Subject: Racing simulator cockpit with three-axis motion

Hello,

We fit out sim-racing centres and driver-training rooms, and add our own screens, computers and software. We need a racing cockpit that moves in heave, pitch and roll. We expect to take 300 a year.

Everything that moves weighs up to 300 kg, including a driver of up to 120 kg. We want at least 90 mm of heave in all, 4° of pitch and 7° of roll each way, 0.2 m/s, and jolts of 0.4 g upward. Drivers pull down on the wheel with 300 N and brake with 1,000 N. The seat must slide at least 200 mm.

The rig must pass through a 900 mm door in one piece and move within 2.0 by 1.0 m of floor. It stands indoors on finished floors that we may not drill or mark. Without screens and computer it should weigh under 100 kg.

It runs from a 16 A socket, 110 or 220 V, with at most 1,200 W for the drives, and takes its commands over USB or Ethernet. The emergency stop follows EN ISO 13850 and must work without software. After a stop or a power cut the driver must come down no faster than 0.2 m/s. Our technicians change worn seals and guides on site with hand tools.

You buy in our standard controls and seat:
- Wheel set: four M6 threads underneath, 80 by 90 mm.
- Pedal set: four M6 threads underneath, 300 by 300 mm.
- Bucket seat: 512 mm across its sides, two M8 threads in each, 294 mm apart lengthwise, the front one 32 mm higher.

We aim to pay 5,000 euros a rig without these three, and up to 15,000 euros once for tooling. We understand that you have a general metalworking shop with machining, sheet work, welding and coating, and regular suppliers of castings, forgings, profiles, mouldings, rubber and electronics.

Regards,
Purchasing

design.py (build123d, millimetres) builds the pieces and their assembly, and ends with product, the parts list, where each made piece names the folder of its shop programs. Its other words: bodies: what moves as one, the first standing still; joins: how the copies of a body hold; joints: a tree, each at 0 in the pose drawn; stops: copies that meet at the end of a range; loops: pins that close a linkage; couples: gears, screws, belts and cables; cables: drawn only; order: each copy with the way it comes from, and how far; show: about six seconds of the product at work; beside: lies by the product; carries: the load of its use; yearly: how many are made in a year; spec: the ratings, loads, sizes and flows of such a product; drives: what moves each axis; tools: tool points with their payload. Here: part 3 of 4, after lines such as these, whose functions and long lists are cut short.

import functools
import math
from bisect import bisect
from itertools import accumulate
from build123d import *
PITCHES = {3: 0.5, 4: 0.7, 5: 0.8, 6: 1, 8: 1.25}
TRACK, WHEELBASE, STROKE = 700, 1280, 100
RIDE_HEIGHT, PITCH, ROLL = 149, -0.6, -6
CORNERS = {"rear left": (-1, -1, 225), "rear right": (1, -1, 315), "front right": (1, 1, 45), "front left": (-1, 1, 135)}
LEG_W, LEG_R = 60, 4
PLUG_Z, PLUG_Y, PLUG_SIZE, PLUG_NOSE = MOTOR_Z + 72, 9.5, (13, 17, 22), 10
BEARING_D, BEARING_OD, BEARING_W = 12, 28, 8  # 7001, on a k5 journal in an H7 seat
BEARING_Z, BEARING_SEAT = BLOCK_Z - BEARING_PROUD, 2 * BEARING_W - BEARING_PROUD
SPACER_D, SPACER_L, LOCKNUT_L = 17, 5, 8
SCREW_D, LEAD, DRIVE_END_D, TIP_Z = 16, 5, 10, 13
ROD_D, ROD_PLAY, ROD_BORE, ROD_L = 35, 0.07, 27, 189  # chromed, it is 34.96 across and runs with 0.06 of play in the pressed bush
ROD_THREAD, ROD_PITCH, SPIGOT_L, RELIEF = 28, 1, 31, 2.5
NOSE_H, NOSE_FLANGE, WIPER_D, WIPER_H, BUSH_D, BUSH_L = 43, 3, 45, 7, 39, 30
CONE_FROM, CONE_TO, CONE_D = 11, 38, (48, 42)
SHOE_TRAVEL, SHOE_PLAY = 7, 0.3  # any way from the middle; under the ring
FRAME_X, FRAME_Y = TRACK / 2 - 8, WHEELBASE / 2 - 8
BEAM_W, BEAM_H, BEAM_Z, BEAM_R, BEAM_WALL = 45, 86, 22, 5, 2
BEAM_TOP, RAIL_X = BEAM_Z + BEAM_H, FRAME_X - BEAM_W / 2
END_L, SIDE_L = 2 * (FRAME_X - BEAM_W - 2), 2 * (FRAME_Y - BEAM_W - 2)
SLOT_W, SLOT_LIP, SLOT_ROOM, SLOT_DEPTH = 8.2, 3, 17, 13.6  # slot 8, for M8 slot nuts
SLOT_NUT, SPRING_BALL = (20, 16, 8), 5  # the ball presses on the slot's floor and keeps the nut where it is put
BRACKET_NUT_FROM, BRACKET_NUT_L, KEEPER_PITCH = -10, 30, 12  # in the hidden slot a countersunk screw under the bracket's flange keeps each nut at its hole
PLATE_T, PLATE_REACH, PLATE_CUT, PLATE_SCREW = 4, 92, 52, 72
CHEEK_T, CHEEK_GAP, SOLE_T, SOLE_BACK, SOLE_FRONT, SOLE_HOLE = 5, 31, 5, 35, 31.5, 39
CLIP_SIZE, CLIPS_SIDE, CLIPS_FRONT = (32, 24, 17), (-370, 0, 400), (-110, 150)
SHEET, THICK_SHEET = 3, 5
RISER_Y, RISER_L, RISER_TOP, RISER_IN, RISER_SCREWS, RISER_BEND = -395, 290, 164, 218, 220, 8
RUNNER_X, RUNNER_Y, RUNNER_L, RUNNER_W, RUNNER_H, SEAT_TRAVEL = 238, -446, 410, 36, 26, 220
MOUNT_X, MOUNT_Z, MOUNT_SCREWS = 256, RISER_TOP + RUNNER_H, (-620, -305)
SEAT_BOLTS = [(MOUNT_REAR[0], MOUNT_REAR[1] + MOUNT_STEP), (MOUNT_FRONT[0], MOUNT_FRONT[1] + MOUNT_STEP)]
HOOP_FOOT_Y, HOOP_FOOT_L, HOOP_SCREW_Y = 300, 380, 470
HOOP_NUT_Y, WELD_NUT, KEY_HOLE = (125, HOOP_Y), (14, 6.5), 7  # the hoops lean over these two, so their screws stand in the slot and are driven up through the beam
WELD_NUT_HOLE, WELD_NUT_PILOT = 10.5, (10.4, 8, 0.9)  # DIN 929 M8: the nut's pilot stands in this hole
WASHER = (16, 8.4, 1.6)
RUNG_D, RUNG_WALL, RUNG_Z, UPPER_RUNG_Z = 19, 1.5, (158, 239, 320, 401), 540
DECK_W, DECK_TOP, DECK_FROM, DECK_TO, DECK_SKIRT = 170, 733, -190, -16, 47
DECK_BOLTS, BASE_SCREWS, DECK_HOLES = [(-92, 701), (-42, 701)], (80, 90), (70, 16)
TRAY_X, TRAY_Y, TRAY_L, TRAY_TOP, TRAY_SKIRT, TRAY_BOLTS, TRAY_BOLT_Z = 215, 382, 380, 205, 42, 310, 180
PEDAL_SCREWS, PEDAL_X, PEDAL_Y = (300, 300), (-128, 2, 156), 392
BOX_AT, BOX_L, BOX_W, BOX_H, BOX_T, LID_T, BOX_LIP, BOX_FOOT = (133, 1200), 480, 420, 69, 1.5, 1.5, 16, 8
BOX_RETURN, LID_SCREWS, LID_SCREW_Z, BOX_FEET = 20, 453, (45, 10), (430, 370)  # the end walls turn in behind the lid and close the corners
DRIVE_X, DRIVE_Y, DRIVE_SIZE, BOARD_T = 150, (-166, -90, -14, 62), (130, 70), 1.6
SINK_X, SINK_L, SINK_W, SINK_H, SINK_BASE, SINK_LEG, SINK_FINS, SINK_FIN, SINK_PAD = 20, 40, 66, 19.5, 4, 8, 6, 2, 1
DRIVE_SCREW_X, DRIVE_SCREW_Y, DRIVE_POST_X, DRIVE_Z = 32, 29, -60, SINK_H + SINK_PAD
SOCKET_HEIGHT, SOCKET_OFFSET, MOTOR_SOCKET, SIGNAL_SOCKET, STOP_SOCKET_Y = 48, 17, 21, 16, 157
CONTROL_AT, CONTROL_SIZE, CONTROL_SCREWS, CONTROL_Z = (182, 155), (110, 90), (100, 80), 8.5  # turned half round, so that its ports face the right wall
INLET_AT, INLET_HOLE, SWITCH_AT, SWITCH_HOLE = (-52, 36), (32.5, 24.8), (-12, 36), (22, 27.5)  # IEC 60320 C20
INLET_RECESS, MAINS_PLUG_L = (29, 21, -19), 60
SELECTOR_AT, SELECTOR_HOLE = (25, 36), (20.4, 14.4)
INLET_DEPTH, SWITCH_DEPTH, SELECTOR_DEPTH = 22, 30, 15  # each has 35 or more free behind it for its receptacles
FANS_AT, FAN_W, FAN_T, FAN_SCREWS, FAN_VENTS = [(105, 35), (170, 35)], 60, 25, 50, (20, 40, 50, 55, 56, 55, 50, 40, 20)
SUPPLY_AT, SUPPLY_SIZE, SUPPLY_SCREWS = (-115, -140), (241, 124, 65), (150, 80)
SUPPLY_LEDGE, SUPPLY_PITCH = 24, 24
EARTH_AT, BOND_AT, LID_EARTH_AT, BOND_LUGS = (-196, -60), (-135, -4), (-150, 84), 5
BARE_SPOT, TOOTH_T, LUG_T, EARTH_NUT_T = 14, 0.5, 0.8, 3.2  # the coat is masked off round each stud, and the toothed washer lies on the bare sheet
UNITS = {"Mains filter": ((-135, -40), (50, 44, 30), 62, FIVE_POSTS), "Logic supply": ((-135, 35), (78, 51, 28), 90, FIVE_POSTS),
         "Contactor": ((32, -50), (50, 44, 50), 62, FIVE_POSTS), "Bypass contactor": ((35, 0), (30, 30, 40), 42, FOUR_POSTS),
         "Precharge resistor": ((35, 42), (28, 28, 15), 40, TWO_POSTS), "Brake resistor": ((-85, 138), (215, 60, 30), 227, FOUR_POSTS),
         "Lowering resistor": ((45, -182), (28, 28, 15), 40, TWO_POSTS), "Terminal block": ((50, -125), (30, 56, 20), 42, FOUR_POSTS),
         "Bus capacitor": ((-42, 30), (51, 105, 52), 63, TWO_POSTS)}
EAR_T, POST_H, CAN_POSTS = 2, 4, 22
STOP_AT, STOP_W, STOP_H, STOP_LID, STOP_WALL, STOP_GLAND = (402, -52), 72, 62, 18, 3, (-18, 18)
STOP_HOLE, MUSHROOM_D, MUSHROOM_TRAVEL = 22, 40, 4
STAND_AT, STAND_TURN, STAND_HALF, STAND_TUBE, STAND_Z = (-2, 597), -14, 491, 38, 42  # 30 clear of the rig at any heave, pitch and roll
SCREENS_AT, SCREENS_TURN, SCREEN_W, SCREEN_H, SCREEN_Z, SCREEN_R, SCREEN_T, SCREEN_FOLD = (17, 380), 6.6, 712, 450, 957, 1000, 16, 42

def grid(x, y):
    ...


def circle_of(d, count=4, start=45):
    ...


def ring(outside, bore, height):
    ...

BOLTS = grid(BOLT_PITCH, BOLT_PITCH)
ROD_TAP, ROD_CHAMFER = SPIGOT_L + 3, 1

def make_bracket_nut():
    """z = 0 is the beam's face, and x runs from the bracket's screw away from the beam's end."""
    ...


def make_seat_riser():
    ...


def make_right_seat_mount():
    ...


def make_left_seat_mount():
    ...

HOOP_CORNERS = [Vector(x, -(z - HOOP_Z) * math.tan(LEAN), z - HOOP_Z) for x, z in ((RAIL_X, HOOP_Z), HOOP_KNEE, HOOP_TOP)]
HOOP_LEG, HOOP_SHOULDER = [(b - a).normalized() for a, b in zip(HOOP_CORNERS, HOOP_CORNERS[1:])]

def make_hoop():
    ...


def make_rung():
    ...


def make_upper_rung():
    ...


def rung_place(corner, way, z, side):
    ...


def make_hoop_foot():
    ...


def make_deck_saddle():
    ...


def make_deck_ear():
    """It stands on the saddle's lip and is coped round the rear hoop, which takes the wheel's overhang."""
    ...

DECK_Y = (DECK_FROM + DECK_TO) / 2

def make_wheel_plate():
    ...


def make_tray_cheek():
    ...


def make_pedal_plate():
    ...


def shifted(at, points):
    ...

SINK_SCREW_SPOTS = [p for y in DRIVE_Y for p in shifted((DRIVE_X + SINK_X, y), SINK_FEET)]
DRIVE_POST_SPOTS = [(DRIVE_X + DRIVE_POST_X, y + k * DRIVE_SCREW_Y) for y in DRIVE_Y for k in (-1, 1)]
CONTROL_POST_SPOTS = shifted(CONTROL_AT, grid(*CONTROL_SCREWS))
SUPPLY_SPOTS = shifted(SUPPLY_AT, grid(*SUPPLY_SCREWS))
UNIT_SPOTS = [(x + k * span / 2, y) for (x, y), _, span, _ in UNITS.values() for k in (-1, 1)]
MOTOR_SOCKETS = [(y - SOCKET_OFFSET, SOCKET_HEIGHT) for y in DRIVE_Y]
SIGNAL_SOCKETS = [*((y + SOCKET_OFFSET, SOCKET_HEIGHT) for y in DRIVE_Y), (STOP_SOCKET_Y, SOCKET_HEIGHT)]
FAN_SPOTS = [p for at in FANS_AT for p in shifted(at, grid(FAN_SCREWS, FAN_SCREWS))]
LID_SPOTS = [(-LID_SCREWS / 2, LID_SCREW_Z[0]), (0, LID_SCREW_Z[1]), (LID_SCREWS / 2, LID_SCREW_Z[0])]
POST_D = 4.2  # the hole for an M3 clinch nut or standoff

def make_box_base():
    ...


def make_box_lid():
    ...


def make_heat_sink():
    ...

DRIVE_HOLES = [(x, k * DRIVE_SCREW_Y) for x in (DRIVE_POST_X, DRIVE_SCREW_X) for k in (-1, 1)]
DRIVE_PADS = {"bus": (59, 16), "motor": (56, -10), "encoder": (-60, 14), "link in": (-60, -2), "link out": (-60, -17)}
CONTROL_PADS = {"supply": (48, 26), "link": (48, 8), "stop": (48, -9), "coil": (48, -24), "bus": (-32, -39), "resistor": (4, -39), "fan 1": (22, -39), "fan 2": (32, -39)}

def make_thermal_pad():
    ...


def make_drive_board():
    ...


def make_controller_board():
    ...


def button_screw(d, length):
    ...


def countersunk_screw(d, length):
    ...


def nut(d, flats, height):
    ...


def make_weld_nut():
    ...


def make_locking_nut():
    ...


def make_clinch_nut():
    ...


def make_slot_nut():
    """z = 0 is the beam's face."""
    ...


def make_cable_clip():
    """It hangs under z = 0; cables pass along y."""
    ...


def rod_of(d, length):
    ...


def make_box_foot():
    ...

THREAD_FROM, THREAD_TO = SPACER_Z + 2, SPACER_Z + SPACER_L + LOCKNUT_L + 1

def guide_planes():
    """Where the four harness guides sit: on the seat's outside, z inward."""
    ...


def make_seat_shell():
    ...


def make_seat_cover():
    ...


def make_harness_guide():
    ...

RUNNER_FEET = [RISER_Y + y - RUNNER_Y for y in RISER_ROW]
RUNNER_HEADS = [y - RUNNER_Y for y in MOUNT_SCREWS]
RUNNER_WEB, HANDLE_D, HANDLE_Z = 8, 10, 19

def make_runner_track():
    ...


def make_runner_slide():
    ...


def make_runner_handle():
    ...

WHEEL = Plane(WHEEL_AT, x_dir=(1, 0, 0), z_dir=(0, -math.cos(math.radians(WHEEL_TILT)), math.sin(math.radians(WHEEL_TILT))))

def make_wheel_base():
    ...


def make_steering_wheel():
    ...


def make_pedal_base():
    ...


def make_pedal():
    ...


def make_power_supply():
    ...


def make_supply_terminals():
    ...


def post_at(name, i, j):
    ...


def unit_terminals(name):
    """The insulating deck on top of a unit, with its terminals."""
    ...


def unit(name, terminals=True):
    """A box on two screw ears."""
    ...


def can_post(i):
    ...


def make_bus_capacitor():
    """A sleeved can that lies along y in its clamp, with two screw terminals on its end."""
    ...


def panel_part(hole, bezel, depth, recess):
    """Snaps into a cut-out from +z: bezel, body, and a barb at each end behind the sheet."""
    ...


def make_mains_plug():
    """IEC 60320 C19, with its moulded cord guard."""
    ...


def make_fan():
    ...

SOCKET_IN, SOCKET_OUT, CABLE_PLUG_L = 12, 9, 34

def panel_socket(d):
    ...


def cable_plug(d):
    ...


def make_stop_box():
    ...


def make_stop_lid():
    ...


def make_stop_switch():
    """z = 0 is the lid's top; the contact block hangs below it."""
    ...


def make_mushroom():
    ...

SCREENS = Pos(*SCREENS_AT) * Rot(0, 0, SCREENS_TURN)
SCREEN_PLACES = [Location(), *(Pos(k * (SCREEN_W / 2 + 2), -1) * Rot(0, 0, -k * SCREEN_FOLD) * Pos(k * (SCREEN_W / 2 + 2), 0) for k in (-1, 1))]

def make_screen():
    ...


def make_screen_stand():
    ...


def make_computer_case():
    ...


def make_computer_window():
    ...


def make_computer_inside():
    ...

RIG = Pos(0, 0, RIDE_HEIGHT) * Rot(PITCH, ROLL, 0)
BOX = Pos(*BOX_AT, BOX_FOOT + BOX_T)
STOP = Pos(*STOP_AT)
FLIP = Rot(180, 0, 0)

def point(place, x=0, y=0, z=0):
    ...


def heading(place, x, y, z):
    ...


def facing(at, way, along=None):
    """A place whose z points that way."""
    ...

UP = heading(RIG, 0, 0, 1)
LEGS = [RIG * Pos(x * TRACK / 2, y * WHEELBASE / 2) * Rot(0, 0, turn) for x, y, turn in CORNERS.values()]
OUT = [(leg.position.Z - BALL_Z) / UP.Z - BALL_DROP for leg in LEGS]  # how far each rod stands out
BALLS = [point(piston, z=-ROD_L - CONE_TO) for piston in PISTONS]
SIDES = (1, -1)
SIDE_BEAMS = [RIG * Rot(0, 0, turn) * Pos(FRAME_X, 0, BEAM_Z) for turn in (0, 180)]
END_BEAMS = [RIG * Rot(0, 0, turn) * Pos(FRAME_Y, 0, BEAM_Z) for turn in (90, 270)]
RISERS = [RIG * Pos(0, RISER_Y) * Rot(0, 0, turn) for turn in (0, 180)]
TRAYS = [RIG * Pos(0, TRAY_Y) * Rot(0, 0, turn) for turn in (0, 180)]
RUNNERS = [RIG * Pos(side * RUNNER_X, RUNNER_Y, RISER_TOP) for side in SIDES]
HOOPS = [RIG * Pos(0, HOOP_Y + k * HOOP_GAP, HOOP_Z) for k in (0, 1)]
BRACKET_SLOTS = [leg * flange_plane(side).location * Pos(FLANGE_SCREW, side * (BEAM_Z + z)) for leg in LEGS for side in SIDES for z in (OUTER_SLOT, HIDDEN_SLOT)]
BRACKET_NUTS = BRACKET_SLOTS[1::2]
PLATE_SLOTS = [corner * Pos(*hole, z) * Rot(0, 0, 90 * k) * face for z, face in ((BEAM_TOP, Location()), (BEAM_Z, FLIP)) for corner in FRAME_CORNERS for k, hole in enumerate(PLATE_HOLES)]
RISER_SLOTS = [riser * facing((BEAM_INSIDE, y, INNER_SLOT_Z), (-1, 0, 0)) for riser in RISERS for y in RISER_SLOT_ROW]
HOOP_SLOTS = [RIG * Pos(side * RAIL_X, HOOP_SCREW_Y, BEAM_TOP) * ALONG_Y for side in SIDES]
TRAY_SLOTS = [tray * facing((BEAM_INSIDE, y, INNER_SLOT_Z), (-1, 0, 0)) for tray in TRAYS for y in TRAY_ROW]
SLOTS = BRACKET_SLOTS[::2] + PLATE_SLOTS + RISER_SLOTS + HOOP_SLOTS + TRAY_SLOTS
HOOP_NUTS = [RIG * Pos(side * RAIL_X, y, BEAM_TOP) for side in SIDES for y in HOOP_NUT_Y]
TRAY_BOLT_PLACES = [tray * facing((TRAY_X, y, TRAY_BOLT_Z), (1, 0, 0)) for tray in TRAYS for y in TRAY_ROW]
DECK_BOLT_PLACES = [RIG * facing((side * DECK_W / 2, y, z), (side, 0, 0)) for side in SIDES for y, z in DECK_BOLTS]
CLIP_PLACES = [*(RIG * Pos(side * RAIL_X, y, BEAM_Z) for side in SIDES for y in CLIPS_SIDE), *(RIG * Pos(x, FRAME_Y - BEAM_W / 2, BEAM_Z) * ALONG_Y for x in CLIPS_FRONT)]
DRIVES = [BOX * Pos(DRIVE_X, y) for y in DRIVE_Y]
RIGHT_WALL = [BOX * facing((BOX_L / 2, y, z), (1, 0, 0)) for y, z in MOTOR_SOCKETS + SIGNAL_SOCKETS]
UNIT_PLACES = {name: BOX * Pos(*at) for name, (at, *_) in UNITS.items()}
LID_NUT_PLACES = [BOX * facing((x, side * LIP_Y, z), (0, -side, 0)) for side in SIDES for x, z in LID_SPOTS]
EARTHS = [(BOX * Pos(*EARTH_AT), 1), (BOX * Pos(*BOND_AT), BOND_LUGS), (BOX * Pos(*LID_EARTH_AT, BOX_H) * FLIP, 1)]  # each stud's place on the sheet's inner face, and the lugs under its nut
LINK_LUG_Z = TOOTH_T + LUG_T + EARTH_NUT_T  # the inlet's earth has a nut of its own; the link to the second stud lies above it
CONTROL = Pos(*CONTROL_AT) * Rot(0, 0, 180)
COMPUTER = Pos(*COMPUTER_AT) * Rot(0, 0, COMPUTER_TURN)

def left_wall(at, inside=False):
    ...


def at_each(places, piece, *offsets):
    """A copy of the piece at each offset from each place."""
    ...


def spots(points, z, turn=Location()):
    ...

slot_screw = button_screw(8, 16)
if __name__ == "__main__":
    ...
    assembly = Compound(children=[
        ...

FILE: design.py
        *at_each(SLOTS, make_slot_nut()),  # Slot nut
        *at_each(BRACKET_NUTS, make_bracket_nut()),  # Bracket nut
        *at_each(BRACKET_NUTS, countersunk_screw(3, 10), Pos(KEEPER_PITCH, 0)),  # Keeper screw
        *at_each(BRACKET_SLOTS, slot_screw, Pos(0, 0, CHEEK_T)),  # Bracket screw
        *at_each(PLATE_SLOTS, slot_screw, Pos(0, 0, PLATE_T)),  # Plate screw
        *at_each(RISER_SLOTS + HOOP_SLOTS, slot_screw, Pos(0, 0, THICK_SHEET)),  # Frame screw
        *at_each(TRAY_SLOTS, slot_screw, Pos(0, 0, SHEET)),  # Frame screw
        *at_each(CLIP_PLACES, make_cable_clip()),  # Cable clip
        *at_each(RISERS, make_seat_riser()),  # Seat riser
        *at_each(RUNNERS, make_runner_track()),  # Runner track
        *at_each(RUNNERS, make_runner_slide()),  # Runner slide
        RIG * Pos(0, 0, RISER_TOP + HANDLE_Z + 2) * make_runner_handle(),  # Runner handle-1
        *at_each(RUNNERS, button_screw(8, 14), *spots([(0, y) for y in RUNNER_FEET], -THICK_SHEET, FLIP), *spots([(0, y) for y in RUNNER_HEADS], RUNNER_H + SHEET)),  # Runner screw
        RIG * make_right_seat_mount(),  # Right seat mount-1
        RIG * make_left_seat_mount(),  # Left seat mount-1
        RIG * make_seat_shell(),  # Seat shell-1
        RIG * make_seat_cover(),  # Seat cover-1
        *at_each([RIG], make_harness_guide(), *[plane.location for plane in guide_planes()]),  # Harness guide
        *at_each([RIG], slot_screw, *[facing((side * (MOUNT_X + SHEET), y, z), (side, 0, 0)) for side in SIDES for y, z in SEAT_BOLTS]),  # Seat screw
        *at_each([RIG], make_hoop_foot(), *[Pos(side * RAIL_X, HOOP_FOOT_Y, BEAM_TOP) for side in SIDES]),  # Hoop foot
        *at_each(HOOPS, make_hoop()),  # Hoop
        *at_each(HOOP_NUTS, make_weld_nut(), Pos(0, 0, THICK_SHEET)),  # Weld nut
        *at_each(HOOP_NUTS, ring(*WASHER), Pos(0, 0, -SLOT_LIP) * FLIP),  # Hoop washer
        *at_each(HOOP_NUTS, button_screw(8, 18), Pos(0, 0, -SLOT_LIP - WASHER[2]) * FLIP),  # Hoop screw
        *at_each([RIG], make_rung(), *[rung_place(HOOP_CORNERS[0], HOOP_LEG, z, side) for side in SIDES for z in RUNG_Z]),  # Rung
        *at_each([RIG], make_upper_rung(), *[rung_place(HOOP_CORNERS[1], HOOP_SHOULDER, UPPER_RUNG_Z, side) for side in SIDES]),  # Upper rung
        RIG * make_deck_saddle(),  # Deck saddle-1
        *at_each([RIG], make_deck_ear(), Pos(DECK_W / 2, 0), Pos(-DECK_W / 2 - SHEET, 0)),  # Deck ear
        RIG * make_wheel_plate(),  # Wheel plate-1
        *at_each(TRAYS, make_tray_cheek()),  # Tray cheek
        TRAYS[0] * make_pedal_plate(),  # Pedal plate-1
        *at_each(TRAY_BOLT_PLACES + DECK_BOLT_PLACES, button_screw(8, 18), Pos(0, 0, SHEET)),  # Bolt
        *at_each(TRAY_BOLT_PLACES + DECK_BOLT_PLACES, make_locking_nut(), Pos(0, 0, -SHEET) * FLIP),  # Nut
        RIG * make_wheel_base(),  # Wheel base-1
        RIG * WHEEL.location * make_steering_wheel(),  # Steering wheel-1
        TRAYS[0] * Pos(0, 0, TRAY_TOP) * make_pedal_base(),  # Pedal base-1
        *at_each([RIG], make_pedal(), *[Pos(x, PEDAL_Y - 30, TRAY_TOP + 10) for x in PEDAL_X]),  # Pedal
        *at_each([RIG], button_screw(6, 12), *spots(shifted((0, DECK_Y), grid(*BASE_SCREWS)), DECK_TOP - SHEET, FLIP), *spots(shifted((0, TRAY_Y), grid(*PEDAL_SCREWS)), TRAY_TOP - SHEET, FLIP)),  # Control screw
        BOX * make_box_base(),  # Box base-1
        BOX * make_box_lid(),  # Box lid-1
        *at_each([BOX], button_screw(3, 6), *[facing((x, side * BOX_W / 2, z), (0, side, 0)) for side in SIDES for x, z in LID_SPOTS]),  # Lid screw
        *at_each(LID_NUT_PLACES, make_clinch_nut()),  # Clinch nut
        *at_each([BOX], make_clinch_nut(), *spots(UNIT_SPOTS, -BOX_T, FLIP)),  # Clinch nut
        *at_each([BOX], make_box_foot(), *spots(grid(*BOX_FEET), -BOX_T)),  # Box foot
        *at_each(DRIVES, make_heat_sink(), Pos(SINK_X, 0)),  # Heat sink
        *at_each([BOX], button_screw(3, 8), *spots(SINK_SCREW_SPOTS, -BOX_T, FLIP)),  # Sink screw
        *at_each(DRIVES, make_thermal_pad(), Pos(SINK_X, 0, SINK_H)),  # Thermal pad
        *at_each([BOX], ring(POST_D, 3, DRIVE_Z + BOX_T), *spots(DRIVE_POST_SPOTS, -BOX_T)),  # Drive standoff
        *at_each(DRIVES, make_drive_board(), Pos(0, 0, DRIVE_Z)),  # Drive board
        *at_each([BOX], ring(POST_D, 3, CONTROL_Z + BOX_T), *spots(CONTROL_POST_SPOTS, -BOX_T)),  # Controller standoff
        BOX * CONTROL * Pos(0, 0, CONTROL_Z) * make_controller_board(),  # Controller board-1
        *at_each(DRIVES, button_screw(3, 8), *spots(DRIVE_HOLES, DRIVE_Z + BOARD_T)),  # Board screw
        *at_each([BOX], button_screw(3, 8), *spots(CONTROL_POST_SPOTS, CONTROL_Z + BOARD_T)),  # Board screw
        BOX * Pos(*SUPPLY_AT) * make_power_supply(),  # Power supply-1
        BOX * Pos(*SUPPLY_AT) * make_supply_terminals(),  # Supply terminals-1
        *at_each([BOX], button_screw(4, 6), *spots(SUPPLY_SPOTS, -BOX_T, FLIP)),  # Supply screw
        UNIT_PLACES["Mains filter"] * unit("Mains filter", False),  # Mains filter-1
        UNIT_PLACES["Mains filter"] * unit_terminals("Mains filter"),  # Filter terminals-1
        UNIT_PLACES["Logic supply"] * unit("Logic supply", False),  # Logic supply-1
        UNIT_PLACES["Logic supply"] * unit_terminals("Logic supply"),  # Logic terminals-1
        UNIT_PLACES["Contactor"] * unit("Contactor"),  # Contactor-1
        UNIT_PLACES["Bypass contactor"] * unit("Bypass contactor"),  # Bypass contactor-1
        UNIT_PLACES["Precharge resistor"] * unit("Precharge resistor", False),  # Precharge resistor-1
        UNIT_PLACES["Precharge resistor"] * unit_terminals("Precharge resistor"),  # Precharge terminals-1
        UNIT_PLACES["Bus capacitor"] * make_bus_capacitor(),  # Bus capacitor-1
        UNIT_PLACES["Brake resistor"] * unit("Brake resistor", False),  # Brake resistor-1
        UNIT_PLACES["Brake resistor"] * unit_terminals("Brake resistor"),  # Resistor terminals-1
        UNIT_PLACES["Lowering resistor"] * unit("Lowering resistor", False),  # Lowering resistor-1
        UNIT_PLACES["Lowering resistor"] * unit_terminals("Lowering resistor"),  # Lowering terminals-1
        UNIT_PLACES["Terminal block"] * unit("Terminal block"),  # Terminal block-1
        *at_each([BOX], button_screw(3, 6), *spots(UNIT_SPOTS, EAR_T)),  # Unit screw
        *[place * Pos(0, 0, -BOX_T) * rod_of(4, 12) for place, _ in EARTHS],  # Earth stud
        *[place * ring(8, 4.3, TOOTH_T) for place, _ in EARTHS],  # Toothed washer
        *[place * Pos(0, 0, TOOTH_T + k * LUG_T) * ring(9, 4.3, LUG_T) for place, lugs in EARTHS for k in range(lugs)],  # Earth lug
        *[place * Pos(0, 0, TOOTH_T + lugs * LUG_T) * nut(4, 7, EARTH_NUT_T) for place, lugs in EARTHS],  # Earth nut
        EARTHS[0][0] * Pos(0, 0, LINK_LUG_Z) * ring(9, 4.3, LUG_T),  # Link lug-1
        EARTHS[0][0] * Pos(0, 0, LINK_LUG_Z + LUG_T) * nut(4, 7, EARTH_NUT_T),  # Link nut-1
        left_wall(INLET_AT) * panel_part(INLET_HOLE, (36, 28), INLET_DEPTH, INLET_RECESS),  # Mains inlet-1
        left_wall(INLET_AT) * make_mains_plug(),  # Mains plug-1
        left_wall(SWITCH_AT) * panel_part(SWITCH_HOLE, (25, 31), SWITCH_DEPTH, (17, 22, 3)),  # Mains switch-1
        left_wall(SELECTOR_AT) * panel_part(SELECTOR_HOLE, (24, 18), SELECTOR_DEPTH, (12, 6, -3)),  # Voltage selector-1
        *at_each([left_wall(at, True) for at in FANS_AT], make_fan()),  # Fan
        *at_each([left_wall(at) for at in FAN_SPOTS], button_screw(3, 30)),  # Fan screw
        *at_each([left_wall(at, True) for at in FAN_SPOTS], nut(3, 5.5, 2.4), Pos(0, 0, FAN_T)),  # Fan nut

        *at_each(RIGHT_WALL[:4], panel_socket(MOTOR_SOCKET)),  # Motor socket
        *at_each(RIGHT_WALL[:4], nut(MOTOR_SOCKET, MOTOR_SOCKET + 3, 3), Pos(0, 0, -BOX_T - 3)),  # Motor socket nut
        *at_each(RIGHT_WALL[:4], cable_plug(MOTOR_SOCKET)),  # Power plug
        *at_each(RIGHT_WALL[4:], panel_socket(SIGNAL_SOCKET)),  # Signal socket
        *at_each(RIGHT_WALL[4:], nut(SIGNAL_SOCKET, SIGNAL_SOCKET + 3, 3), Pos(0, 0, -BOX_T - 3)),  # Signal socket nut
        *at_each(RIGHT_WALL[4:], cable_plug(SIGNAL_SOCKET)),  # Signal plug
        STOP * make_stop_box(),  # Stop box-1
        STOP * Pos(0, 0, STOP_H) * FLIP * make_stop_lid(),  # Stop lid-1
        STOP * Pos(0, 0, STOP_H) * ring(60, STOP_HOLE + 0.3, 1.5),  # Stop collar-1
        STOP * Pos(0, 0, STOP_H) * make_stop_switch(),  # Stop switch-1
        STOP * Pos(0, 0, STOP_H) * make_mushroom(),  # Mushroom-1
        Location() * make_screen_stand(),  # Screen stand-1
        *at_each([SCREENS * place for place in SCREEN_PLACES], make_screen(), Pos(0, 0, SCREEN_Z)),  # Screen
        COMPUTER * make_computer_case(),  # Computer case-1
        COMPUTER * make_computer_window(),  # Computer window-1
        COMPUTER * make_computer_inside(),  # Computer inside-1
    ])


# ---- The product
NAMES = list(CORNERS)
EACH = range(1, 5)
DOWN, RIGHT, AHEAD = -UP, heading(RIG, 1, 0, 0), heading(RIG, 0, 1, 0)
X, Y, Z = Vector(1, 0, 0), Vector(0, 1, 0), Vector(0, 0, 1)


def some(name, first, last=None):
    return [f"{name}-{k}" for k in range(first, (last or first) + 1)]


def of(number, *names, **counts):
    """The copies that belong to one of several like units: one of each name, and so many of each count."""
    return [f"{name}-{number}" for name in names] + [copy for name, count in counts.items() for copy in some(name.replace("_", " "), (number - 1) * count + 1, number * count)]


def made(material, finish, **more):
    return {"material": material, "finish": finish, **more}


def bought(name, finish, material, grams, **more):
    return {"bought": name, "finish": finish, "material": material, "grams": grams, **more}


def thread(male, d, start, end, pitch=None):
    return {"male": male, "d": d, "pitch": pitch or PITCHES[d], "from": list(start), "to": list(end)}


ALUMINIUM, PROFILE, LIGHT_SHEET, ACETAL = "aluminium 6061-T6", "aluminium 6063-T6", "aluminium 5052-H32", "acetal (POM)"
STEEL, SHEET_STEEL = "mild steel S235", "structural steel S355"
BLACK, SATIN, PLASTIC, ANODISED = "#202023 paint", "#303034 paint", "#161618 plastic", "#26262a anodised aluminium"
MOTOR = "servo motor 60 mm frame 48 V 400 W 1.27 Nm 3000 rpm with 17-bit encoder and plugs"
COUPLING = "clamp-hub jaw coupling 30 x 36, bores 14 and 10"
BEARING = "angular contact ball bearing 7001 AC 2RS 12 x 28 x 8"
BALL_SCREW = "ball screw SFU1605 with flanged nut, ends machined"
SEAT, RUNNER_SET = "glass-fibre bucket seat", "double-locking seat runner set"
WHEEL_SET, PEDAL_SET = "steering wheel with its base", "three-pedal set"
STATION = "emergency stop station 22 mm, latching, 1 NC 10 A"
TRIPLE, TOWER = "three curved screens on a floor stand", "desktop computer"  # screens and stand are sold apart and screwed together
INLET = "IEC 60320 C20 snap-in inlet 250 V 16 A and its C19 cord plug"  # the plug is moulded on a cord of its own and pulls out
BIG_PLUG, SMALL_PLUG = "keyed round connector SP21 4-pin 30 A", "keyed round connector GX16 5 A"
# Units in metal cases: what is sold, finish, material and grams of the case, and the piece that insulates its terminals
CASED = {"Power supply": ("power supply 110/220 V to 48 V 25 A 1200 W, with passive PFC and its own fans", "aluminium", "aluminium", 1900, "Supply terminals"),
         "Mains filter": ("mains filter 250 V 20 A", "zinc steel", "steel", 140, "Filter terminals"),
         "Logic supply": ("power supply 100-240 V to 12 V 25 W", "aluminium", "aluminium", 120, "Logic terminals"),
         "Brake resistor": ("brake resistor 2.2 ohm 300 W with 120 C thermostat", "aluminium", "aluminium", 600, "Resistor terminals"),
         "Lowering resistor": ("power resistor 0.47 ohm 25 W", "brass", "aluminium", 14, "Lowering terminals"),
         "Precharge resistor": ("power resistor 10 ohm 25 W", "brass", "aluminium", 14, "Precharge terminals")}

PIECES = {
    "Barrel": made(PROFILE, ANODISED), "Coupling housing": made(PROFILE, ANODISED),
    "Bearing block": made(ALUMINIUM, "aluminium"), "Bearing retainer": made("free-cutting steel 11SMnPb30", "blackened steel"),
    "Bearing spacer": made("free-cutting steel 11SMnPb30", "blackened steel"),
    "Piston": made(ALUMINIUM, "aluminium", threads=[thread(True, ROD_THREAD, (0, 0, -RELIEF), (0, 0, -SPIGOT_L), ROD_PITCH)]),
    "Wear sleeve": made(ACETAL, "white plastic"), "Guide key": made(ACETAL, "white plastic"), "Tip bush": made(ACETAL, "white plastic"),
    "Rod": made("steel C45", "chrome", threads=[thread(False, ROD_THREAD, (0, 0, a), (0, 0, b), ROD_PITCH) for a, b in ((0, ROD_TAP), (ROD_L, ROD_L - ROD_TAP))]),
    "Rod tip": made(ALUMINIUM, ANODISED, threads=[thread(True, ROD_THREAD, (0, 0, CONE_TO + RELIEF), (0, 0, CONE_TO + SPIGOT_L), ROD_PITCH)]),
    "Nose cap": made(ALUMINIUM, ANODISED), "Upper bumper": made("rubber NBR", "black rubber"), "Lower bumper": made("rubber NBR", "black rubber"),
    "Foot cup": made(ALUMINIUM, "aluminium"), "Foot pad": made("rubber NBR", "black rubber"), "Shoe": made(ACETAL, "white plastic"), "Centring ring": made("rubber NBR", "black rubber"),
    **{name: made(SHEET_STEEL, SATIN) for name in ("Sole", "Left cheek", "Right cheek", "Corner plate")},
    "Bracket nut": made(STEEL, "zinc steel", threads=[thread(False, d, (x, 0, -SLOT_LIP), (x, 0, -SLOT_LIP - SLOT_NUT[2])) for d, x in ((8, 0), (3, KEEPER_PITCH))]),
    "Side beam": made(PROFILE, ANODISED), "End beam": made(PROFILE, ANODISED),
    **{name: made(STEEL, BLACK) for name in ("Hoop", "Rung", "Upper rung")},
    **{name: made(SHEET_STEEL, BLACK) for name in ("Seat riser", "Right seat mount", "Left seat mount", "Hoop foot", "Deck saddle", "Deck ear", "Wheel plate", "Tray cheek", "Pedal plate")},
    "Box base": made(LIGHT_SHEET, BLACK), "Box lid": made(LIGHT_SHEET, BLACK),
    "Heat sink": made(PROFILE, "aluminium"), "Thermal pad": made("silicone", "#7fa6c9 rubber"),
    "Drive board": made("FR4", "green plastic"), "Controller board": made("FR4", "green plastic"),
}
for name, piece in PIECES.items():
    piece["folder"] = name.lower().replace(" ", "_")
# Legs and cockpit shake: their screws have a locking patch (DIN 267-28). They are listed plain
# The rod goes on the piston with threadlocker and 60 Nm, between its own flats and the nut's. The tip goes in dry with 40 Nm, which the two keys hold with 13 MPa,
# and so comes off again for a new wiper or bush
PIECES |= {name: {"bought": size, "finish": "zinc steel"} for name, size in {
    "Keeper screw": "ISO10642 M3x10", "Hoop screw": "ISO7380 M8x18", "Hoop washer": "ISO7089 M8",
    "Housing screw": "ISO7380 M5x20", "Motor screw": "ISO4762 M5x20", "Retainer screw": "ISO10642 M4x12", "Nut screw": "ISO7380 M5x20",
    "Tip clip": "DIN6799 8", "Bracket screw": "ISO7380 M8x16", "Sink screw": "ISO7380 M3x8", "Board screw": "ISO7380 M3x8", "Supply screw": "ISO7380 M4x6",
    "Unit screw": "ISO7380 M3x6", "Drive standoff": "STANDOFF M3x22", "Controller standoff": "STANDOFF M3x10", "Clinch nut": "CLINCH M3",
    "Earth stud": "STUD M4x12", "Earth nut": "ISO4032 M4", "Link nut": "ISO4032 M4", "Fan nut": "ISO4032 M3"}.items()}
PIECES |= {name: {"bought": size, "finish": "blackened steel"} for name, size in {
    "Sole screw": "ISO7380 M6x16", "Plate screw": "ISO7380 M8x16", "Frame screw": "ISO7380 M8x16", "Runner screw": "ISO7380 M8x14", "Seat screw": "ISO7380 M8x16",
    "Bolt": "ISO7380 M8x18", "Nut": "ISO7040 M8", "Control screw": "ISO7380 M6x12", "Lid screw": "ISO7380 M3x6", "Fan screw": "ISO7380 M3x30"}.items()}
PIECES |= {
    "Servo motor": bought(MOTOR, SATIN, "aluminium", 900), "Motor rotor": bought(MOTOR, "steel", "steel", 300),
    "Encoder": bought(MOTOR, SATIN, "plastic", 70), "Motor plug": bought(MOTOR, PLASTIC, "plastic", 10),
    "Motor hub": bought(COUPLING, "aluminium", "aluminium", 24), "Screw hub": bought(COUPLING, "aluminium", "aluminium", 27), "Spider": bought(COUPLING, "red rubber", "TPU", 4),
    "Locknut": bought("bearing locknut M12 x 1 with grub screw", "blackened steel", "steel", 14, threads=[thread(False, BEARING_D, (0, 0, 0), (0, 0, LOCKNUT_L), 1)]),
    "Bearing outer ring": bought(BEARING, "steel", "steel", 14), "Bearing inner ring": bought(BEARING, "steel", "steel", 7),
    "Ball screw": bought(BALL_SCREW, "steel", "steel", 330, threads=[thread(True, BEARING_D, (0, 0, THREAD_FROM), (0, 0, THREAD_TO), 1)]),
    "Ball nut": bought(BALL_SCREW, "steel", "steel", 190),
    "Guide bush": bought("PTFE-lined bronze bush 35 x 39 x 30", "bronze", "bronze", 55), "Wiper": bought("metal-cased rod wiper 35 x 45 x 7", "blue rubber", "TPU", 12),
    "Slot nut": bought("T-slot nut M8 with spring ball for slot 8", "zinc steel", "steel", 14, threads=[thread(False, 8, (0, 0, -SLOT_LIP), (0, 0, -SLOT_LIP - SLOT_NUT[2]))]),
    "Weld nut": bought("weld nut DIN 929 M8", BLACK, "steel", 6, threads=[thread(False, 8, (0, 0, -WELD_NUT_PILOT[2]), (0, 0, WELD_NUT[1]))]),
    "Slot strip": bought("white cover strip for slot 8", "white plastic", "TPE", 45), "Cable clip": bought("self-adhesive hinged cable clip 28 x 12", PLASTIC, "PA6", 4),
    "Runner track": bought(RUNNER_SET, BLACK, "steel", 600, threads=[thread(False, 8, (0, y, 0), (0, y, RUNNER_WEB)) for y in RUNNER_FEET]),
    "Runner slide": bought(RUNNER_SET, BLACK, "steel", 600, threads=[thread(False, 8, (0, y, RUNNER_H), (0, y, RUNNER_H - RUNNER_WEB)) for y in RUNNER_HEADS]),
    "Runner handle": bought(RUNNER_SET, BLACK, "steel", 250),
    "Seat shell": bought(SEAT, "#050507 plastic", "glass fibre", 5800, threads=[thread(False, 8, (k * MOUNT_X, y, z), (k * (MOUNT_X - 20), y, z)) for k in SIDES for y, z in SEAT_BOLTS]),
    "Seat cover": bought(SEAT, "#26262a fabric", "foam", 1900), "Harness guide": bought(SEAT, "#2e2e32 plastic", "PP", 50),
    "Wheel base": bought(WHEEL_SET, BLACK, "aluminium", 6000, threads=[thread(False, 6, (x, DECK_Y + y, DECK_TOP), (x, DECK_Y + y, DECK_TOP + 14)) for x, y in grid(*BASE_SCREWS)]),
    "Steering wheel": bought(WHEEL_SET, SATIN, "aluminium", 1500),
    "Pedal base": bought(PEDAL_SET, BLACK, "aluminium", 2500, threads=[thread(False, 6, (x, y, 0), (x, y, 10)) for x, y in grid(*PEDAL_SCREWS)]),
    "Pedal": bought(PEDAL_SET, "#3a3a3d paint", "aluminium", 1100),
    "Box foot": {"bought": "FOOT 20x8"}, "Socket ring": {"bought": "ORING 19x2"},
    **{name: bought(*case) for name, (*case, _) in CASED.items()},
    **{terminals: bought(sold, PLASTIC, "PBT-GF30 V0", round(grams / 30, 1)) for sold, _, _, grams, terminals in CASED.values()},
    "Contactor": bought("changeover DC contactor 80 V 100 A, coil 12 V 0.5 A", PLASTIC, "PBT-GF30 V0", 250),
    "Bypass contactor": bought("DC contactor 80 V 70 A, coil 12 V 0.25 A", PLASTIC, "PBT-GF30 V0", 60),
    "Bus capacitor": bought("screw-terminal capacitor 33000 uF 63 V in its clamp", "blue plastic", "PVC", 300),
    "Toothed washer": bought("serrated lock washer DIN 6798 A 4.3", "zinc steel", "spring steel", 0.1),
    "Terminal block": bought("two-pole distribution terminal block 60 A", "grey plastic", "PA6 V0", 50),
    **{name: bought("ring terminal M4", "brass", "copper", 0.4) for name in ("Earth lug", "Link lug")},
    "Mains inlet": bought(INLET, PLASTIC, "PA6 V0", 20), "Mains plug": bought(INLET, PLASTIC, "PVC", 28),
    "Mains switch": bought("snap-in two-pole rocker switch with thermal circuit breaker 250 V 16 A", "red plastic", "PA6 V0", 30),
    "Voltage selector": bought("snap-in voltage selector switch 110/220 V 16 A", "red plastic", "PA6 V0", 6),
    "Fan": bought("fan 60 x 25, 12 V 3 W", PLASTIC, "PBT-GF30", 60),
    **{name: piece for kind, plug, d, sold in (("Motor", "Power plug", MOTOR_SOCKET, BIG_PLUG), ("Signal", "Signal plug", SIGNAL_SOCKET, SMALL_PLUG)) for name, piece in {
        f"{kind} socket": bought(sold, "steel", "zinc", d - 4, threads=[thread(True, d, (0, 0, 0), (0, 0, -8), 1)]),
        f"{kind} socket nut": bought(f"panel nut M{d} x 1", "steel", "brass", 3, threads=[thread(False, d, (0, 0, 0), (0, 0, 3), 1)]),
        plug: bought(sold, "steel", "zinc", d + 2)}.items()},
    "Stop box": bought(STATION, "#a9a9ad plastic", "ABS", 55), "Stop lid": bought(STATION, "#a9a9ad plastic", "ABS", 30), "Stop collar": bought(STATION, "yellow plastic", "ABS", 4),
    "Stop switch": bought(STATION, "steel", "zinc", 50), "Mushroom": bought(STATION, "#d8322c plastic", "PC", 12),
    "Screen stand": bought(TRIPLE, BLACK, "steel", 18000, prop=True), "Screen": bought(TRIPLE, "#202226 plastic", "plastic", 6000, prop=True),
    "Computer case": bought(TOWER, "#7d9f9a paint", "steel", 7000, prop=True), "Computer window": bought(TOWER, "clear", "glass", 1500, prop=True),
    "Computer inside": bought(TOWER, "#14142a plastic", "plastic", 5000, prop=True),
}
PIECES["Power supply"]["threads"] = [thread(False, 4, (x, y, 0), (x, y, 9)) for x, y in grid(*SUPPLY_SCREWS)]

SEAT_UNIT = ["Seat shell-1", "Seat cover-1", *some("Harness guide", 1, 4)]
TRACKS, SLIDES, MOUNTS = some("Runner track", 1, 2), [*some("Runner slide", 1, 2), "Runner handle-1"], ["Right seat mount-1", "Left seat mount-1"]
TRACK_SCREWS, SLIDE_SCREWS = (of(k, Runner_screw=2) + of(k + 2, Runner_screw=2) for k in (1, 2))
WHEEL_UNIT, PEDAL_UNIT = ["Wheel base-1", "Steering wheel-1"], ["Pedal base-1", *some("Pedal", 1, 3)]
STOP_UNIT = ["Stop box-1", "Stop lid-1", "Stop collar-1", "Stop switch-1", "Mushroom-1"]
SCREEN_UNIT, COMPUTER_UNIT = ["Screen stand-1", *some("Screen", 1, 3)], ["Computer case-1", "Computer window-1", "Computer inside-1"]
COCKPIT = {"Side beam": 2, "End beam": 2, "Slot strip": 2, "Corner plate": 8, "Slot nut": len(SLOTS), "Bracket nut": 8, "Keeper screw": 8, "Bracket screw": 16, "Plate screw": 16, "Frame screw": 12,
           "Cable clip": len(CLIP_PLACES), "Seat riser": 2, "Hoop foot": 2, "Weld nut": 4, "Hoop washer": 4, "Hoop screw": 4, "Wheel base": 1,
           "Hoop": 2, "Rung": 8, "Upper rung": 2, "Deck saddle": 1, "Deck ear": 2, "Wheel plate": 1, "Tray cheek": 2, "Pedal plate": 1, "Bolt": 8, "Nut": 8, "Control screw": 8}

BODIES = {"floor": ["Foot pad-1"], "platform": [*(copy for name, count in COCKPIT.items() for copy in some(name, 1, count)), *TRACKS, *TRACK_SCREWS, *PEDAL_UNIT],
          "seat": [*SEAT_UNIT, *SLIDES, *MOUNTS, *SLIDE_SCREWS, *some("Seat screw", 1, 4)], "steering wheel": ["Steering wheel-1"]}
JOINS, JOINTS, COUPLES = [], [], []
for n, corner, leg, out in zip(EACH, NAMES, LEGS, OUT):
    BODIES["platform"] += of(n, "Barrel", "Coupling housing", "Servo motor", "Encoder", "Bearing block", "Bearing retainer", "Nose cap", "Guide bush", "Wiper", "Lower bumper",
                             "Sole", "Left cheek", "Right cheek", Housing_screw=4, Motor_plug=2, Motor_screw=4, Bearing_outer_ring=2, Retainer_screw=4, Sole_screw=4)
    BODIES[f"rod {corner}"] = of(n, "Rod", "Rod tip", "Piston", "Ball nut", "Upper bumper", "Wear sleeve", Guide_key=2, Nut_screw=4)
    BODIES[f"spindle {corner}"] = of(n, "Ball screw", "Motor rotor", "Motor hub", "Spider", "Screw hub", "Locknut", "Bearing spacer", "Tip bush", "Tip clip", Bearing_inner_ring=2)
    JOINS += [[*of(n, a, b), how] for a, b, how in (
        ("Foot pad", "Foot cup", "glue"), ("Upper bumper", "Ball nut", "glue"), ("Lower bumper", "Nose cap", "glue"), ("Guide bush", "Nose cap", "press"), ("Wiper", "Nose cap", "press"),
        ("Motor hub", "Motor rotor", "clamp"), ("Screw hub", "Ball screw", "clamp"), ("Left cheek", "Sole", "weld"), ("Right cheek", "Sole", "weld"))]
    # All four shoes float alike. The chain of joints starts at the rear left one and runs up through its leg, and the others' travel is counted from it
    # Four legs serve three freedoms: the controller keeps the sums of the two diagonals equal, and no leg runs its stroke alone
    ends = {"on": f"rod {corner}", "moves": "platform", "axis": UP} if n == 1 else {"on": "platform", "moves": f"rod {corner}", "axis": DOWN}
    JOINTS += [{"name": f"leg {corner}", "type": "slide", **ends, "at": point(leg, z=WIPER_H + BUSH_L / 2), "range": [-out, STROKE - out]},
               {"name": f"spindle {corner}", "type": "hinge", "on": "platform", "moves": f"spindle {corner}", "at": point(leg, z=BEARING_Z + BEARING_W), "axis": UP}]
    COUPLES.append({"follows": f"spindle {corner}", "drive": f"leg {corner}", "ratio": 360 / LEAD, "between": of(n, "Ball screw", "Ball nut"), "unit": True})
    slide = {"type": "slide", "at": BALLS[n - 1], "range": [-SHOE_TRAVEL, SHOE_TRAVEL]}
    if n > 2:  # a front shoe also slides lengthwise; its ring goes with it, and gives against the cup
        BODIES[f"ring {corner}"] = of(n, "Centring ring")
        JOINTS.append({"name": f"shoe {corner} along", "on": "floor", "moves": f"ring {corner}", "axis": Y, **slide})
    if n > 1:
        BODIES[f"shoe {corner}"] = of(n, "Shoe", "Socket ring")
        JOINTS.append({"name": f"shoe {corner} across", "on": f"ring {corner}" if n > 2 else "floor", "moves": f"shoe {corner}", "axis": X, **slide})
BODIES["mushroom"] = ["Mushroom-1"]
ROLL_LIMIT, PITCH_LIMIT = (math.degrees(math.atan(STROKE / span)) for span in (TRACK, WHEELBASE))
JOINTS = [{"name": "attitude", "type": "ball", "on": "floor", "moves": "rod rear left", "at": BALLS[0], "axis": Z,  # tilt is the roll, lean the pitch
           "range": {"tilt": [-ROLL_LIMIT - ROLL, ROLL_LIMIT - ROLL], "lean": [PITCH - PITCH_LIMIT, PITCH + PITCH_LIMIT], "turn": [-1.5, 1.5]}}, *JOINTS,
          {"name": "seat", "type": "slide", "on": "platform", "moves": "seat", "at": point(RUNNERS[0], z=RUNNER_H / 2), "axis": AHEAD, "range": [0, SEAT_TRAVEL], "holds_by": ["Runner slide-1", "Runner track-1"]},
          {"name": "steering", "type": "hinge", "on": "platform", "moves": "steering wheel", "at": point(RIG * WHEEL.location, z=-60), "axis": heading(RIG * WHEEL.location, 0, 0, 1), "holds_by": "hand"},
          {"name": "stop button", "type": "slide", "on": "floor", "moves": "mushroom", "at": point(STOP, z=STOP_H + 8), "axis": -Z, "range": [0, MUSHROOM_TRAVEL], "holds_by": ["Mushroom-1", "Stop switch-1"]}]
FLOOR_POSTS = [*some("Drive standoff", 1, 8), *some("Controller standoff", 1, 4), *some("Earth stud", 1, 2), *some("Clinch nut", len(LID_NUT_PLACES) + 1, len(LID_NUT_PLACES) + len(UNIT_SPOTS))]
JOINS += [  # the weld nuts are projection welded, all else by MAG fillets; standoffs, studs and clinch nuts are clinched in
    *([f"Slot strip-{k}", f"Side beam-{k}", "snap"] for k in (1, 2)),
    *([f"Cable clip-{k}", beam_name, "glue"] for k, beam_name in enumerate(["Side beam-1"] * 3 + ["Side beam-2"] * 3 + ["End beam-1"] * 2, 1)),
    *([piece, hoop, "weld"] for hoop in some("Hoop", 1, 2) for piece in [*some("Rung", 1, 8), *some("Upper rung", 1, 2), "Deck saddle-1"]),
    *([piece, f"Hoop foot-{k}", "weld"] for k in (1, 2) for piece in some("Hoop", 1, 2) + of(k, Weld_nut=2)),
    *([ear, piece, "weld"] for ear in some("Deck ear", 1, 2) for piece in ("Deck saddle-1", "Hoop-1")),
    *([post, "Box base-1", "press"] for post in FLOOR_POSTS + some("Clinch nut", 1, len(LID_NUT_PLACES))), ["Earth stud-3", "Box lid-1", "press"],
    *([foot, "Box base-1", "glue"] for foot in some("Box foot", 1, 4)),
    *([part, "Box base-1", "snap"] for part in ("Mains inlet-1", "Mains switch-1", "Voltage selector-1")),
]


def put(copies, way=None, travel=40):
    return {"put": [copies] if isinstance(copies, str) else copies, **({"from": way, "travel": travel} if way else {})}


def group(name, *steps):
    return {"group": name, "steps": list(steps)}


def leg_order(n, leg):
    one = lambda name, way=None, travel=40: put(of(n, name), way, travel)
    outward = heading(leg, 1, 0, 0)
    return [
        group(f"piston {n}", one("Piston"), one("Wear sleeve", UP), *(put(key, outward * side) for key, side in zip(of(n, Guide_key=2), SIDES))),
        group(f"block {n}", one("Bearing block"), *(put(of(k, "Bearing outer ring", "Bearing inner ring"), DOWN) for k in (2 * n, 2 * n - 1)),
              one("Bearing retainer", DOWN), put(of(n, Retainer_screw=4), DOWN)),
        group(f"motor {n}", put(of(n, "Servo motor", "Motor rotor", "Encoder", Motor_plug=2)), one("Motor hub", DOWN)),
        group(f"nose {n}", one("Nose cap"), one("Guide bush", DOWN, 50), one("Wiper", DOWN), one("Lower bumper", UP)),
        group(f"foot {n}", one("Foot cup"), one("Foot pad", -Z), one("Shoe", Z), one("Socket ring", Z), one("Centring ring", Z)),
        group(f"bracket {n}", one("Sole"), put(of(n, "Left cheek", "Right cheek"), UP)),
        group(f"leg {n}", put(of(n, "Ball screw", "Ball nut")), put(f"@piston {n}", DOWN, 200), put(of(n, Nut_screw=4), UP, 200), one("Upper bumper", UP, 200), one("Tip bush", DOWN),
              one("Tip clip", -outward), one("Rod", DOWN, 160), put(f"@block {n}", UP, 70), one("Bearing spacer", UP), one("Locknut", UP), one("Screw hub", UP), one("Barrel", DOWN, 400), put(f"@nose {n}", DOWN, 200),
              one("Coupling housing", UP, 60),
              *({"put": [copy], "path": [UP * 23, heading(leg, x, y, 0).normalized() * 20]} for copy, (x, y) in zip(of(n, Housing_screw=4), BOLTS)),
              one("Spider", UP, 60), put(f"@motor {n}", UP, 60), put(of(n, Motor_screw=4), UP, 130)),
    ]


def in_beam(name, places, beam_place, toward):
    """The copies that lie in one half of a beam."""
    return [f"{name}-{k}" for k, place in enumerate(places, 1) if (beam_place.inverse() * place).position.X > -BEAM_W - 1 and (place.position - beam_place.position).dot(toward) > 0]


def nuts_in(beam_place, way, length):
    """The steps that slide a beam's nuts in from the nearer end, and screw the hidden ones fast."""
    return [step for end in (way, -way) for step in (put(in_beam("Slot nut", SLOTS, beam_place, end) + in_beam("Bracket nut", BRACKET_NUTS, beam_place, end), end, length / 2),
                                                     put(in_beam("Keeper screw", BRACKET_NUTS, beam_place, end), heading(beam_place, 1, 0, 0)))]


def screwed(name, first, places):
    return [put(f"{name}-{k}", heading(place, 0, 0, 1), 25) for k, place in enumerate(places, first)]


ORDER = [
    *(step for n, leg in zip(EACH, LEGS) for step in leg_order(n, leg)),
    *(group(f"hoop screw {k}", put(f"Hoop screw-{k}"), put(f"Hoop washer-{k}", UP)) for k in EACH),
    *(group(f"side {k}", put(f"Side beam-{k}"), *(put(f"@hoop screw {j}", AHEAD, SIDE_L) for j in (2 * k - 1, 2 * k)), *nuts_in(place, AHEAD, SIDE_L), put(f"Slot strip-{k}", heading(place, 1, 0, 0)))
      for k, place in enumerate(SIDE_BEAMS, 1)),
    *(group(f"end {k}", put(f"End beam-{k}"), *nuts_in(place, RIGHT, END_L)) for k, place in enumerate(END_BEAMS, 1)),
    *(group(f"hoop foot {k}", put(f"Hoop foot-{k}"), put(of(k, Weld_nut=2), UP)) for k in (1, 2)),
    group("hoops", put("Hoop-1"), put([*some("Rung", 1, 8), *some("Upper rung", 1, 2)], AHEAD), put("Hoop-2", AHEAD), put("@hoop foot 1", DOWN), put("@hoop foot 2", DOWN),
          put("Deck saddle-1", DOWN, 60), put(some("Deck ear", 1, 2), (UP - AHEAD).normalized(), 60)),
    # The brackets go on first: their upper screws meet drilled holes, and so set the frame's size and square
    group("rig", put([f"@bracket {n}" for n in EACH]), *(put(f"@{kind} {k}", UP, 120) for kind in ("side", "end") for k in (1, 2)), *screwed("Bracket screw", 1, BRACKET_SLOTS),
          put(some("Corner plate", 1, 8)[1::2], DOWN), put(some("Plate screw", 9, 16), DOWN), put(some("Tray cheek", 1, 2), UP, 80), *screwed("Frame screw", 9, TRAY_SLOTS),
          put(some("Corner plate", 1, 8)[::2], UP, 120), put(some("Plate screw", 1, 8), UP, 120), put(some("Cable clip", 1, len(CLIP_PLACES)), DOWN), put("Pedal plate-1", UP, 60),
          *screwed("Bolt", 1, TRAY_BOLT_PLACES), *screwed("Nut", 1, [place * FLIP for place in TRAY_BOLT_PLACES]), put(PEDAL_UNIT, UP), put(some("Control screw", 5, 8), DOWN),
          put("@hoops", UP, 400), put(some("Frame screw", 7, 8), UP), put("Wheel plate-1", UP, 50),
          *screwed("Bolt", 5, DECK_BOLT_PLACES), *screwed("Nut", 5, [place * FLIP for place in DECK_BOLT_PLACES]), put(WHEEL_UNIT, UP), put(some("Control screw", 1, 4), DOWN, 20),
          put(some("Seat riser", 1, 2), UP, 80), *screwed("Frame screw", 1, RISER_SLOTS), put(TRACKS + SLIDES, UP), put(TRACK_SCREWS, DOWN, 20), put(MOUNTS, UP), put(SLIDE_SCREWS, UP),
          {"put": SEAT_UNIT, "path": [UP * 150, AHEAD * -500]}, put(some("Seat screw", 1, 2), RIGHT, 25), put(some("Seat screw", 3, 4), -RIGHT, 25),
          *(step for n in EACH for step in (put(f"@leg {n}", UP, 260), put(of(n, Sole_screw=4), DOWN), put(of(n, "Rod tip"), DOWN), put(f"@foot {n}", -Z)))),
    group("lid", put("Box lid-1"), put("Earth stud-3", Z), put("Toothed washer-3", -Z, 80), put(f"Earth lug-{BOND_LUGS + 2}", -Z, 80), put("Earth nut-3", -Z, 80)),
    group("box", put("Box base-1"), put(FLOOR_POSTS, -Z), *screwed("Clinch nut", 1, LID_NUT_PLACES), put(some("Box foot", 1, 4), -Z),
          put(some("Toothed washer", 1, 2), Z, 80), *(put(lug, Z, 80) for lug in some("Earth lug", 1, BOND_LUGS + 1)), put(some("Earth nut", 1, 2), Z, 80), put("Link lug-1", Z, 80), put("Link nut-1", Z, 80),
          put(["Mains inlet-1", "Mains switch-1", "Voltage selector-1"], -X), put(some("Fan", 1, 2), X), put(some("Fan screw", 1, len(FAN_SPOTS)), -X), put(some("Fan nut", 1, len(FAN_SPOTS)), X, 12),
          put(some("Heat sink", 1, 4), Z, 80), put(some("Sink screw", 1, 8), -Z), put(some("Thermal pad", 1, 4), Z, 80), put(some("Drive board", 1, 4), Z, 80), {"put": ["Controller board-1"], "path": [X * -10, Z * 80]},
          put(some("Board screw", 1, 20), Z, 80), put([*some("Motor socket", 1, 4), *some("Signal socket", 1, 5)], X), put([*some("Motor socket nut", 1, 4), *some("Signal socket nut", 1, 5)], -X, 12),
          *(put(of(1, name, case[-1]), Z, 80) for name, case in CASED.items()), put(of(1, "Contactor", "Bypass contactor", "Bus capacitor", "Terminal block"), Z, 80),
          put(some("Supply screw", 1, 4), -Z), put(some("Unit screw", 1, len(UNIT_SPOTS)), Z, 80),
          put("@lid", Z, 80), put(of(1, Lid_screw=3), Y), put(of(2, Lid_screw=3), -Y)),
    put("@rig"), put(SCREEN_UNIT, heading(Rot(0, 0, STAND_TURN), 0, 1, 0), 900), put("@box", Y, 100), put([*some("Power plug", 1, 4), *some("Signal plug", 1, 5)], X), put("Mains plug-1", -X),
    put(STOP_UNIT, X, 100), put(COMPUTER_UNIT, X, 300),
]


def cable(d, finish, *legs, level=False):
    """legs: (body, place, points in that place), one after the other. The cable runs smoothly through all the points; level: flat between its ends."""
    through = [(body, point(place, *p)) for body, place, points in legs for p in points]
    steps = [(b - a).normalized() for (_, a), (_, b) in zip(through, through[1:])]
    ways = [steps[0], *(a + b - Z * (a + b).Z * level for a, b in zip(steps, steps[1:])), steps[-1]]
    return {"d": d, "finish": finish, "through": [[body, p, way.normalized()] for (body, p), way in zip(through, ways)]}


def leg_cable(n, power):
    """From the motor down the leg's inner face, through the clips to the front right, over the floor and into the box."""
    (side, end, _), d = list(CORNERS.values())[n - 1], 7.5 if power else 5
    lane = (3.5 if power else -3.5) + (7 if end < 0 else -7) * (side < 0)
    plug, clip_z = PLUG_Y * (-1 if power else 1), BEAM_Z - CLIP_SIZE[2] / 2
    back = -LEG_W / 2 - 7
    down = [(back, plug, PLUG_Z - PLUG_NOSE), (back, plug, PLUG_Z - 40), (back - 5, plug, 250), (back - 2, plug * 0.6, 135), (back - 3, plug * 0.5, 60), (back - 4, plug * 0.5, 12)]
    sag = 14 if power else 5
    under = []
    if end < 0:
        x = side * RAIL_X + lane * 0.9
        under.append((x, -FRAME_Y + 75, -6 - sag / 2))
        for y, onward in zip(CLIPS_SIDE, (*CLIPS_SIDE[1:], FRAME_Y - 60)):
            under += [(x, y - 60, clip_z - 6), (x, y - 16, clip_z), (x, y + 16, clip_z), (x, (y + onward) / 2 - 20, clip_z - 4 - sag)]
    if side < 0:
        y = FRAME_Y - BEAM_W / 2 + lane * 0.9
        under.append((-FRAME_X + 85, y - 12, -10 - sag / 2))
        for x in CLIPS_FRONT:
            under += [(x - 60, y, clip_z - 6), (x - 16, y, clip_z), (x + 16, y, clip_z), (x + 60, y, clip_z - 8)]
    slot = 2 * (n - 1) + (not power)
    fan = 8 * slot
    under += [(285, 565, -22 - sag)] if (side, end) == (1, -1) else [(290, 600, -22 - sag)] if side > 0 else []
    under.append((225 + fan, FRAME_Y + 30, -24))
    y, z = (MOTOR_SOCKETS if power else SIGNAL_SOCKETS)[n - 1]
    floor, nose = d / 2 + 0.5 - BOX.position.Z, BOX_L / 2 + CABLE_PLUG_L
    lying = [(150 + fan, -462, 76), (235 + fan, -360, floor + 20), (335 + fan, -275, floor + 4), (355 + fan, y - 50, floor + 14), (nose + 45, y, z - 12), (nose + 12, y, z), (nose, y, z)]
    return cable(d, "black rubber", ("platform", LEGS[n - 1], down), ("platform", RIG, under), ("floor", BOX, lying))


def terminal(name, i, j):
    return tuple(Vector(UNITS[name][0]) + Vector(can_post(i) if name == "Bus capacitor" else post_at(name, i, j)))


def supply_terminal(k):
    return SUPPLY_AT[0] + SUPPLY_PITCH * (k - 3.5), SUPPLY_AT[1] + SUPPLY_SIZE[1] / 2 - 10, SUPPLY_LEDGE + 2 * POST_H


def wire(d, colour, a, b, *between, over=58):
    """A lead inside the box, up from one terminal and down on to the other."""
    a, b = Vector(a), Vector(b)
    aside = (b - a).normalized() * min(14, (b - a).length / 3)
    lifted = [(p.X, p.Y, over) for p in (a + aside, b - aside)]
    return cable(d, f"{colour} plastic", ("floor", BOX, [tuple(a), lifted[0], *((x, y, over) for x, y in between), lifted[1], tuple(b)]), level=True)


def on_drive(k, name, offset=0):
    return DRIVE_X + DRIVE_PADS[name][0], DRIVE_Y[k] + DRIVE_PADS[name][1] + offset, DRIVE_Z + BOARD_T


def on_control(name, dx=0, dy=0):
    return tuple(point(CONTROL, CONTROL_PADS[name][0] + dx, CONTROL_PADS[name][1] + dy, CONTROL_Z + BOARD_T))


def on_lug(at, k, turn, z=TOOTH_T):
    return *shifted(at, circle_of(8, 1, turn))[0], z + (k + 1) * LUG_T


def behind(at, depth, dy=0, dz=0):
    return -BOX_L / 2 + depth, at[0] + dy, at[1] + dz


# Rails
#   Mains, 110 or 220 V, 15.8 A at 110 V and full load: C20 inlet, two-pole 16 A breaker switch, filter, both supplies, all in 1.5 mm2; the selector sets the 48 V supply.
#   Earth: from the inlet to a stud, and by a wire on to a second one that bonds both supplies, the filter and the lid. The minus of the 48 V is earthed at its supply.
#   48 V, 25 A: power supply, bus capacitor, bypass contactor, contactor, terminal block (4 mm2), four drive boards (2.5 mm2 and a 30 A fuse each) and the chopper (15 A fuse).
#     The controller holds the four drives to the supply's 1200 W. Heaving 300 kg at 0.4 g asks for more only just before full speed, 4.5 J, which the capacitor gives within 3 V.
#   12 V, 2 A: logic supply, controller board, two fans and two coils, 1.4 A in all. Each drive board steps its own 12, 5 and 3.3 V down from the bus; the link cable carries CAN and enable.
# Loads and sensors
#   Each motor, 10 A rated and 30 A peak: the MOSFET bridge of its drive board, two Mega-Fit contacts a phase, an SP21 socket, a shielded 4 x 1.5 mm2 cable whose fourth core ties the leg to the earthed minus.
#   Each encoder, 5 V: the RS-485 input of its drive board with a TVS array at the plug, a GX16 socket, a shielded 5 mm cable. It is absolute within one turn, 5 mm; after each start or stop
#     the leg is drawn slowly on to its upper bumper at a third of rated torque, which tells the turn.
#   Contactors: the first closes through the precharge resistor (4.8 A), and the bypass once the bus has risen. A bus that stays up with either open shows a welded contact, and bars the next start.
#   Stop button: its closed contact carries both coils' current, so pressing it opens two contacts in series and takes the 48 V from all drives; the controller reads it and waits for a reset.
#   Lowering resistor: the motors have no brakes. When the stop is pressed or the mains fails, the contactor's back contact lays 0.47 ohm across the bus;
#     the motors feed it through the bridges' diodes, and 300 kg sinks at about 0.1 m/s on to the bumpers. A diode across each drive's fuse keeps this way open if the fuse has blown.
#   Brake resistor: the chopper switches it on at 54 V, where it takes 1.3 kW; stopping 300 kg from full speed returns 1.26 kW. The controller holds it to 150 W on average,
#     and drops both contactors if the chopper stays on. Its thermostat lies in the coils' circuit.
#   Fans: a MOSFET output of the controller board. Computer: a USB lead to that board, which also has an Ethernet socket.
# The leads inside the box end in insulated crimp terminals or keyed plugs, of one kind for each voltage and job; these and the USB lead's plugs are left off
BEHIND_SOCKET, NOSE_X = BOX_L / 2 - SOCKET_IN, BOX_L / 2 + CABLE_PLUG_L
XT_PITCH, VH_PITCH, KK_PITCH, XH_PITCH = 7.2, 3.96, 2.54, 2.5  # XT60, JST VH, Molex KK and JST XH; pin 1 is the minus, and lies toward the board's -x or -y
POLES = (("red", 1), ("black", -1))  # a lead's colour, and the side of its pin
PLUS, MINUS = terminal("Bus capacitor", -1, 0), terminal("Bus capacitor", 1, 0)
CABLES = [
    *(leg_cable(n, power) for n in EACH for power in (True, False)),
    cable(5, "black rubber", ("floor", STOP, [(-11, 0, STOP_H - 36), (STOP_GLAND[0], 14, STOP_GLAND[1] + 2), (STOP_GLAND[0], STOP_W / 2 - 4, STOP_GLAND[1]), (STOP_GLAND[0], STOP_W / 2 + 18, STOP_GLAND[1]),
                                              (-75, 115, 3), (-112, 240, 3), (-130, 660, 3), (-95, 755, 3), (30, 800, 3)]),
          ("floor", BOX, [(410, -310, -6), (445, -180, -6), (440, 60, -1), (NOSE_X + 70, STOP_SOCKET_Y - 8, 20), (NOSE_X + 14, STOP_SOCKET_Y, SOCKET_HEIGHT), (NOSE_X, STOP_SOCKET_Y, SOCKET_HEIGHT)])),
    cable(8.5, "black rubber", ("floor", BOX, [behind(INLET_AT, -MAINS_PLUG_L), behind(INLET_AT, -MAINS_PLUG_L - 15), (-365, 0, 10), (-370, 110, -3), (-350, 290, -4.5)])),
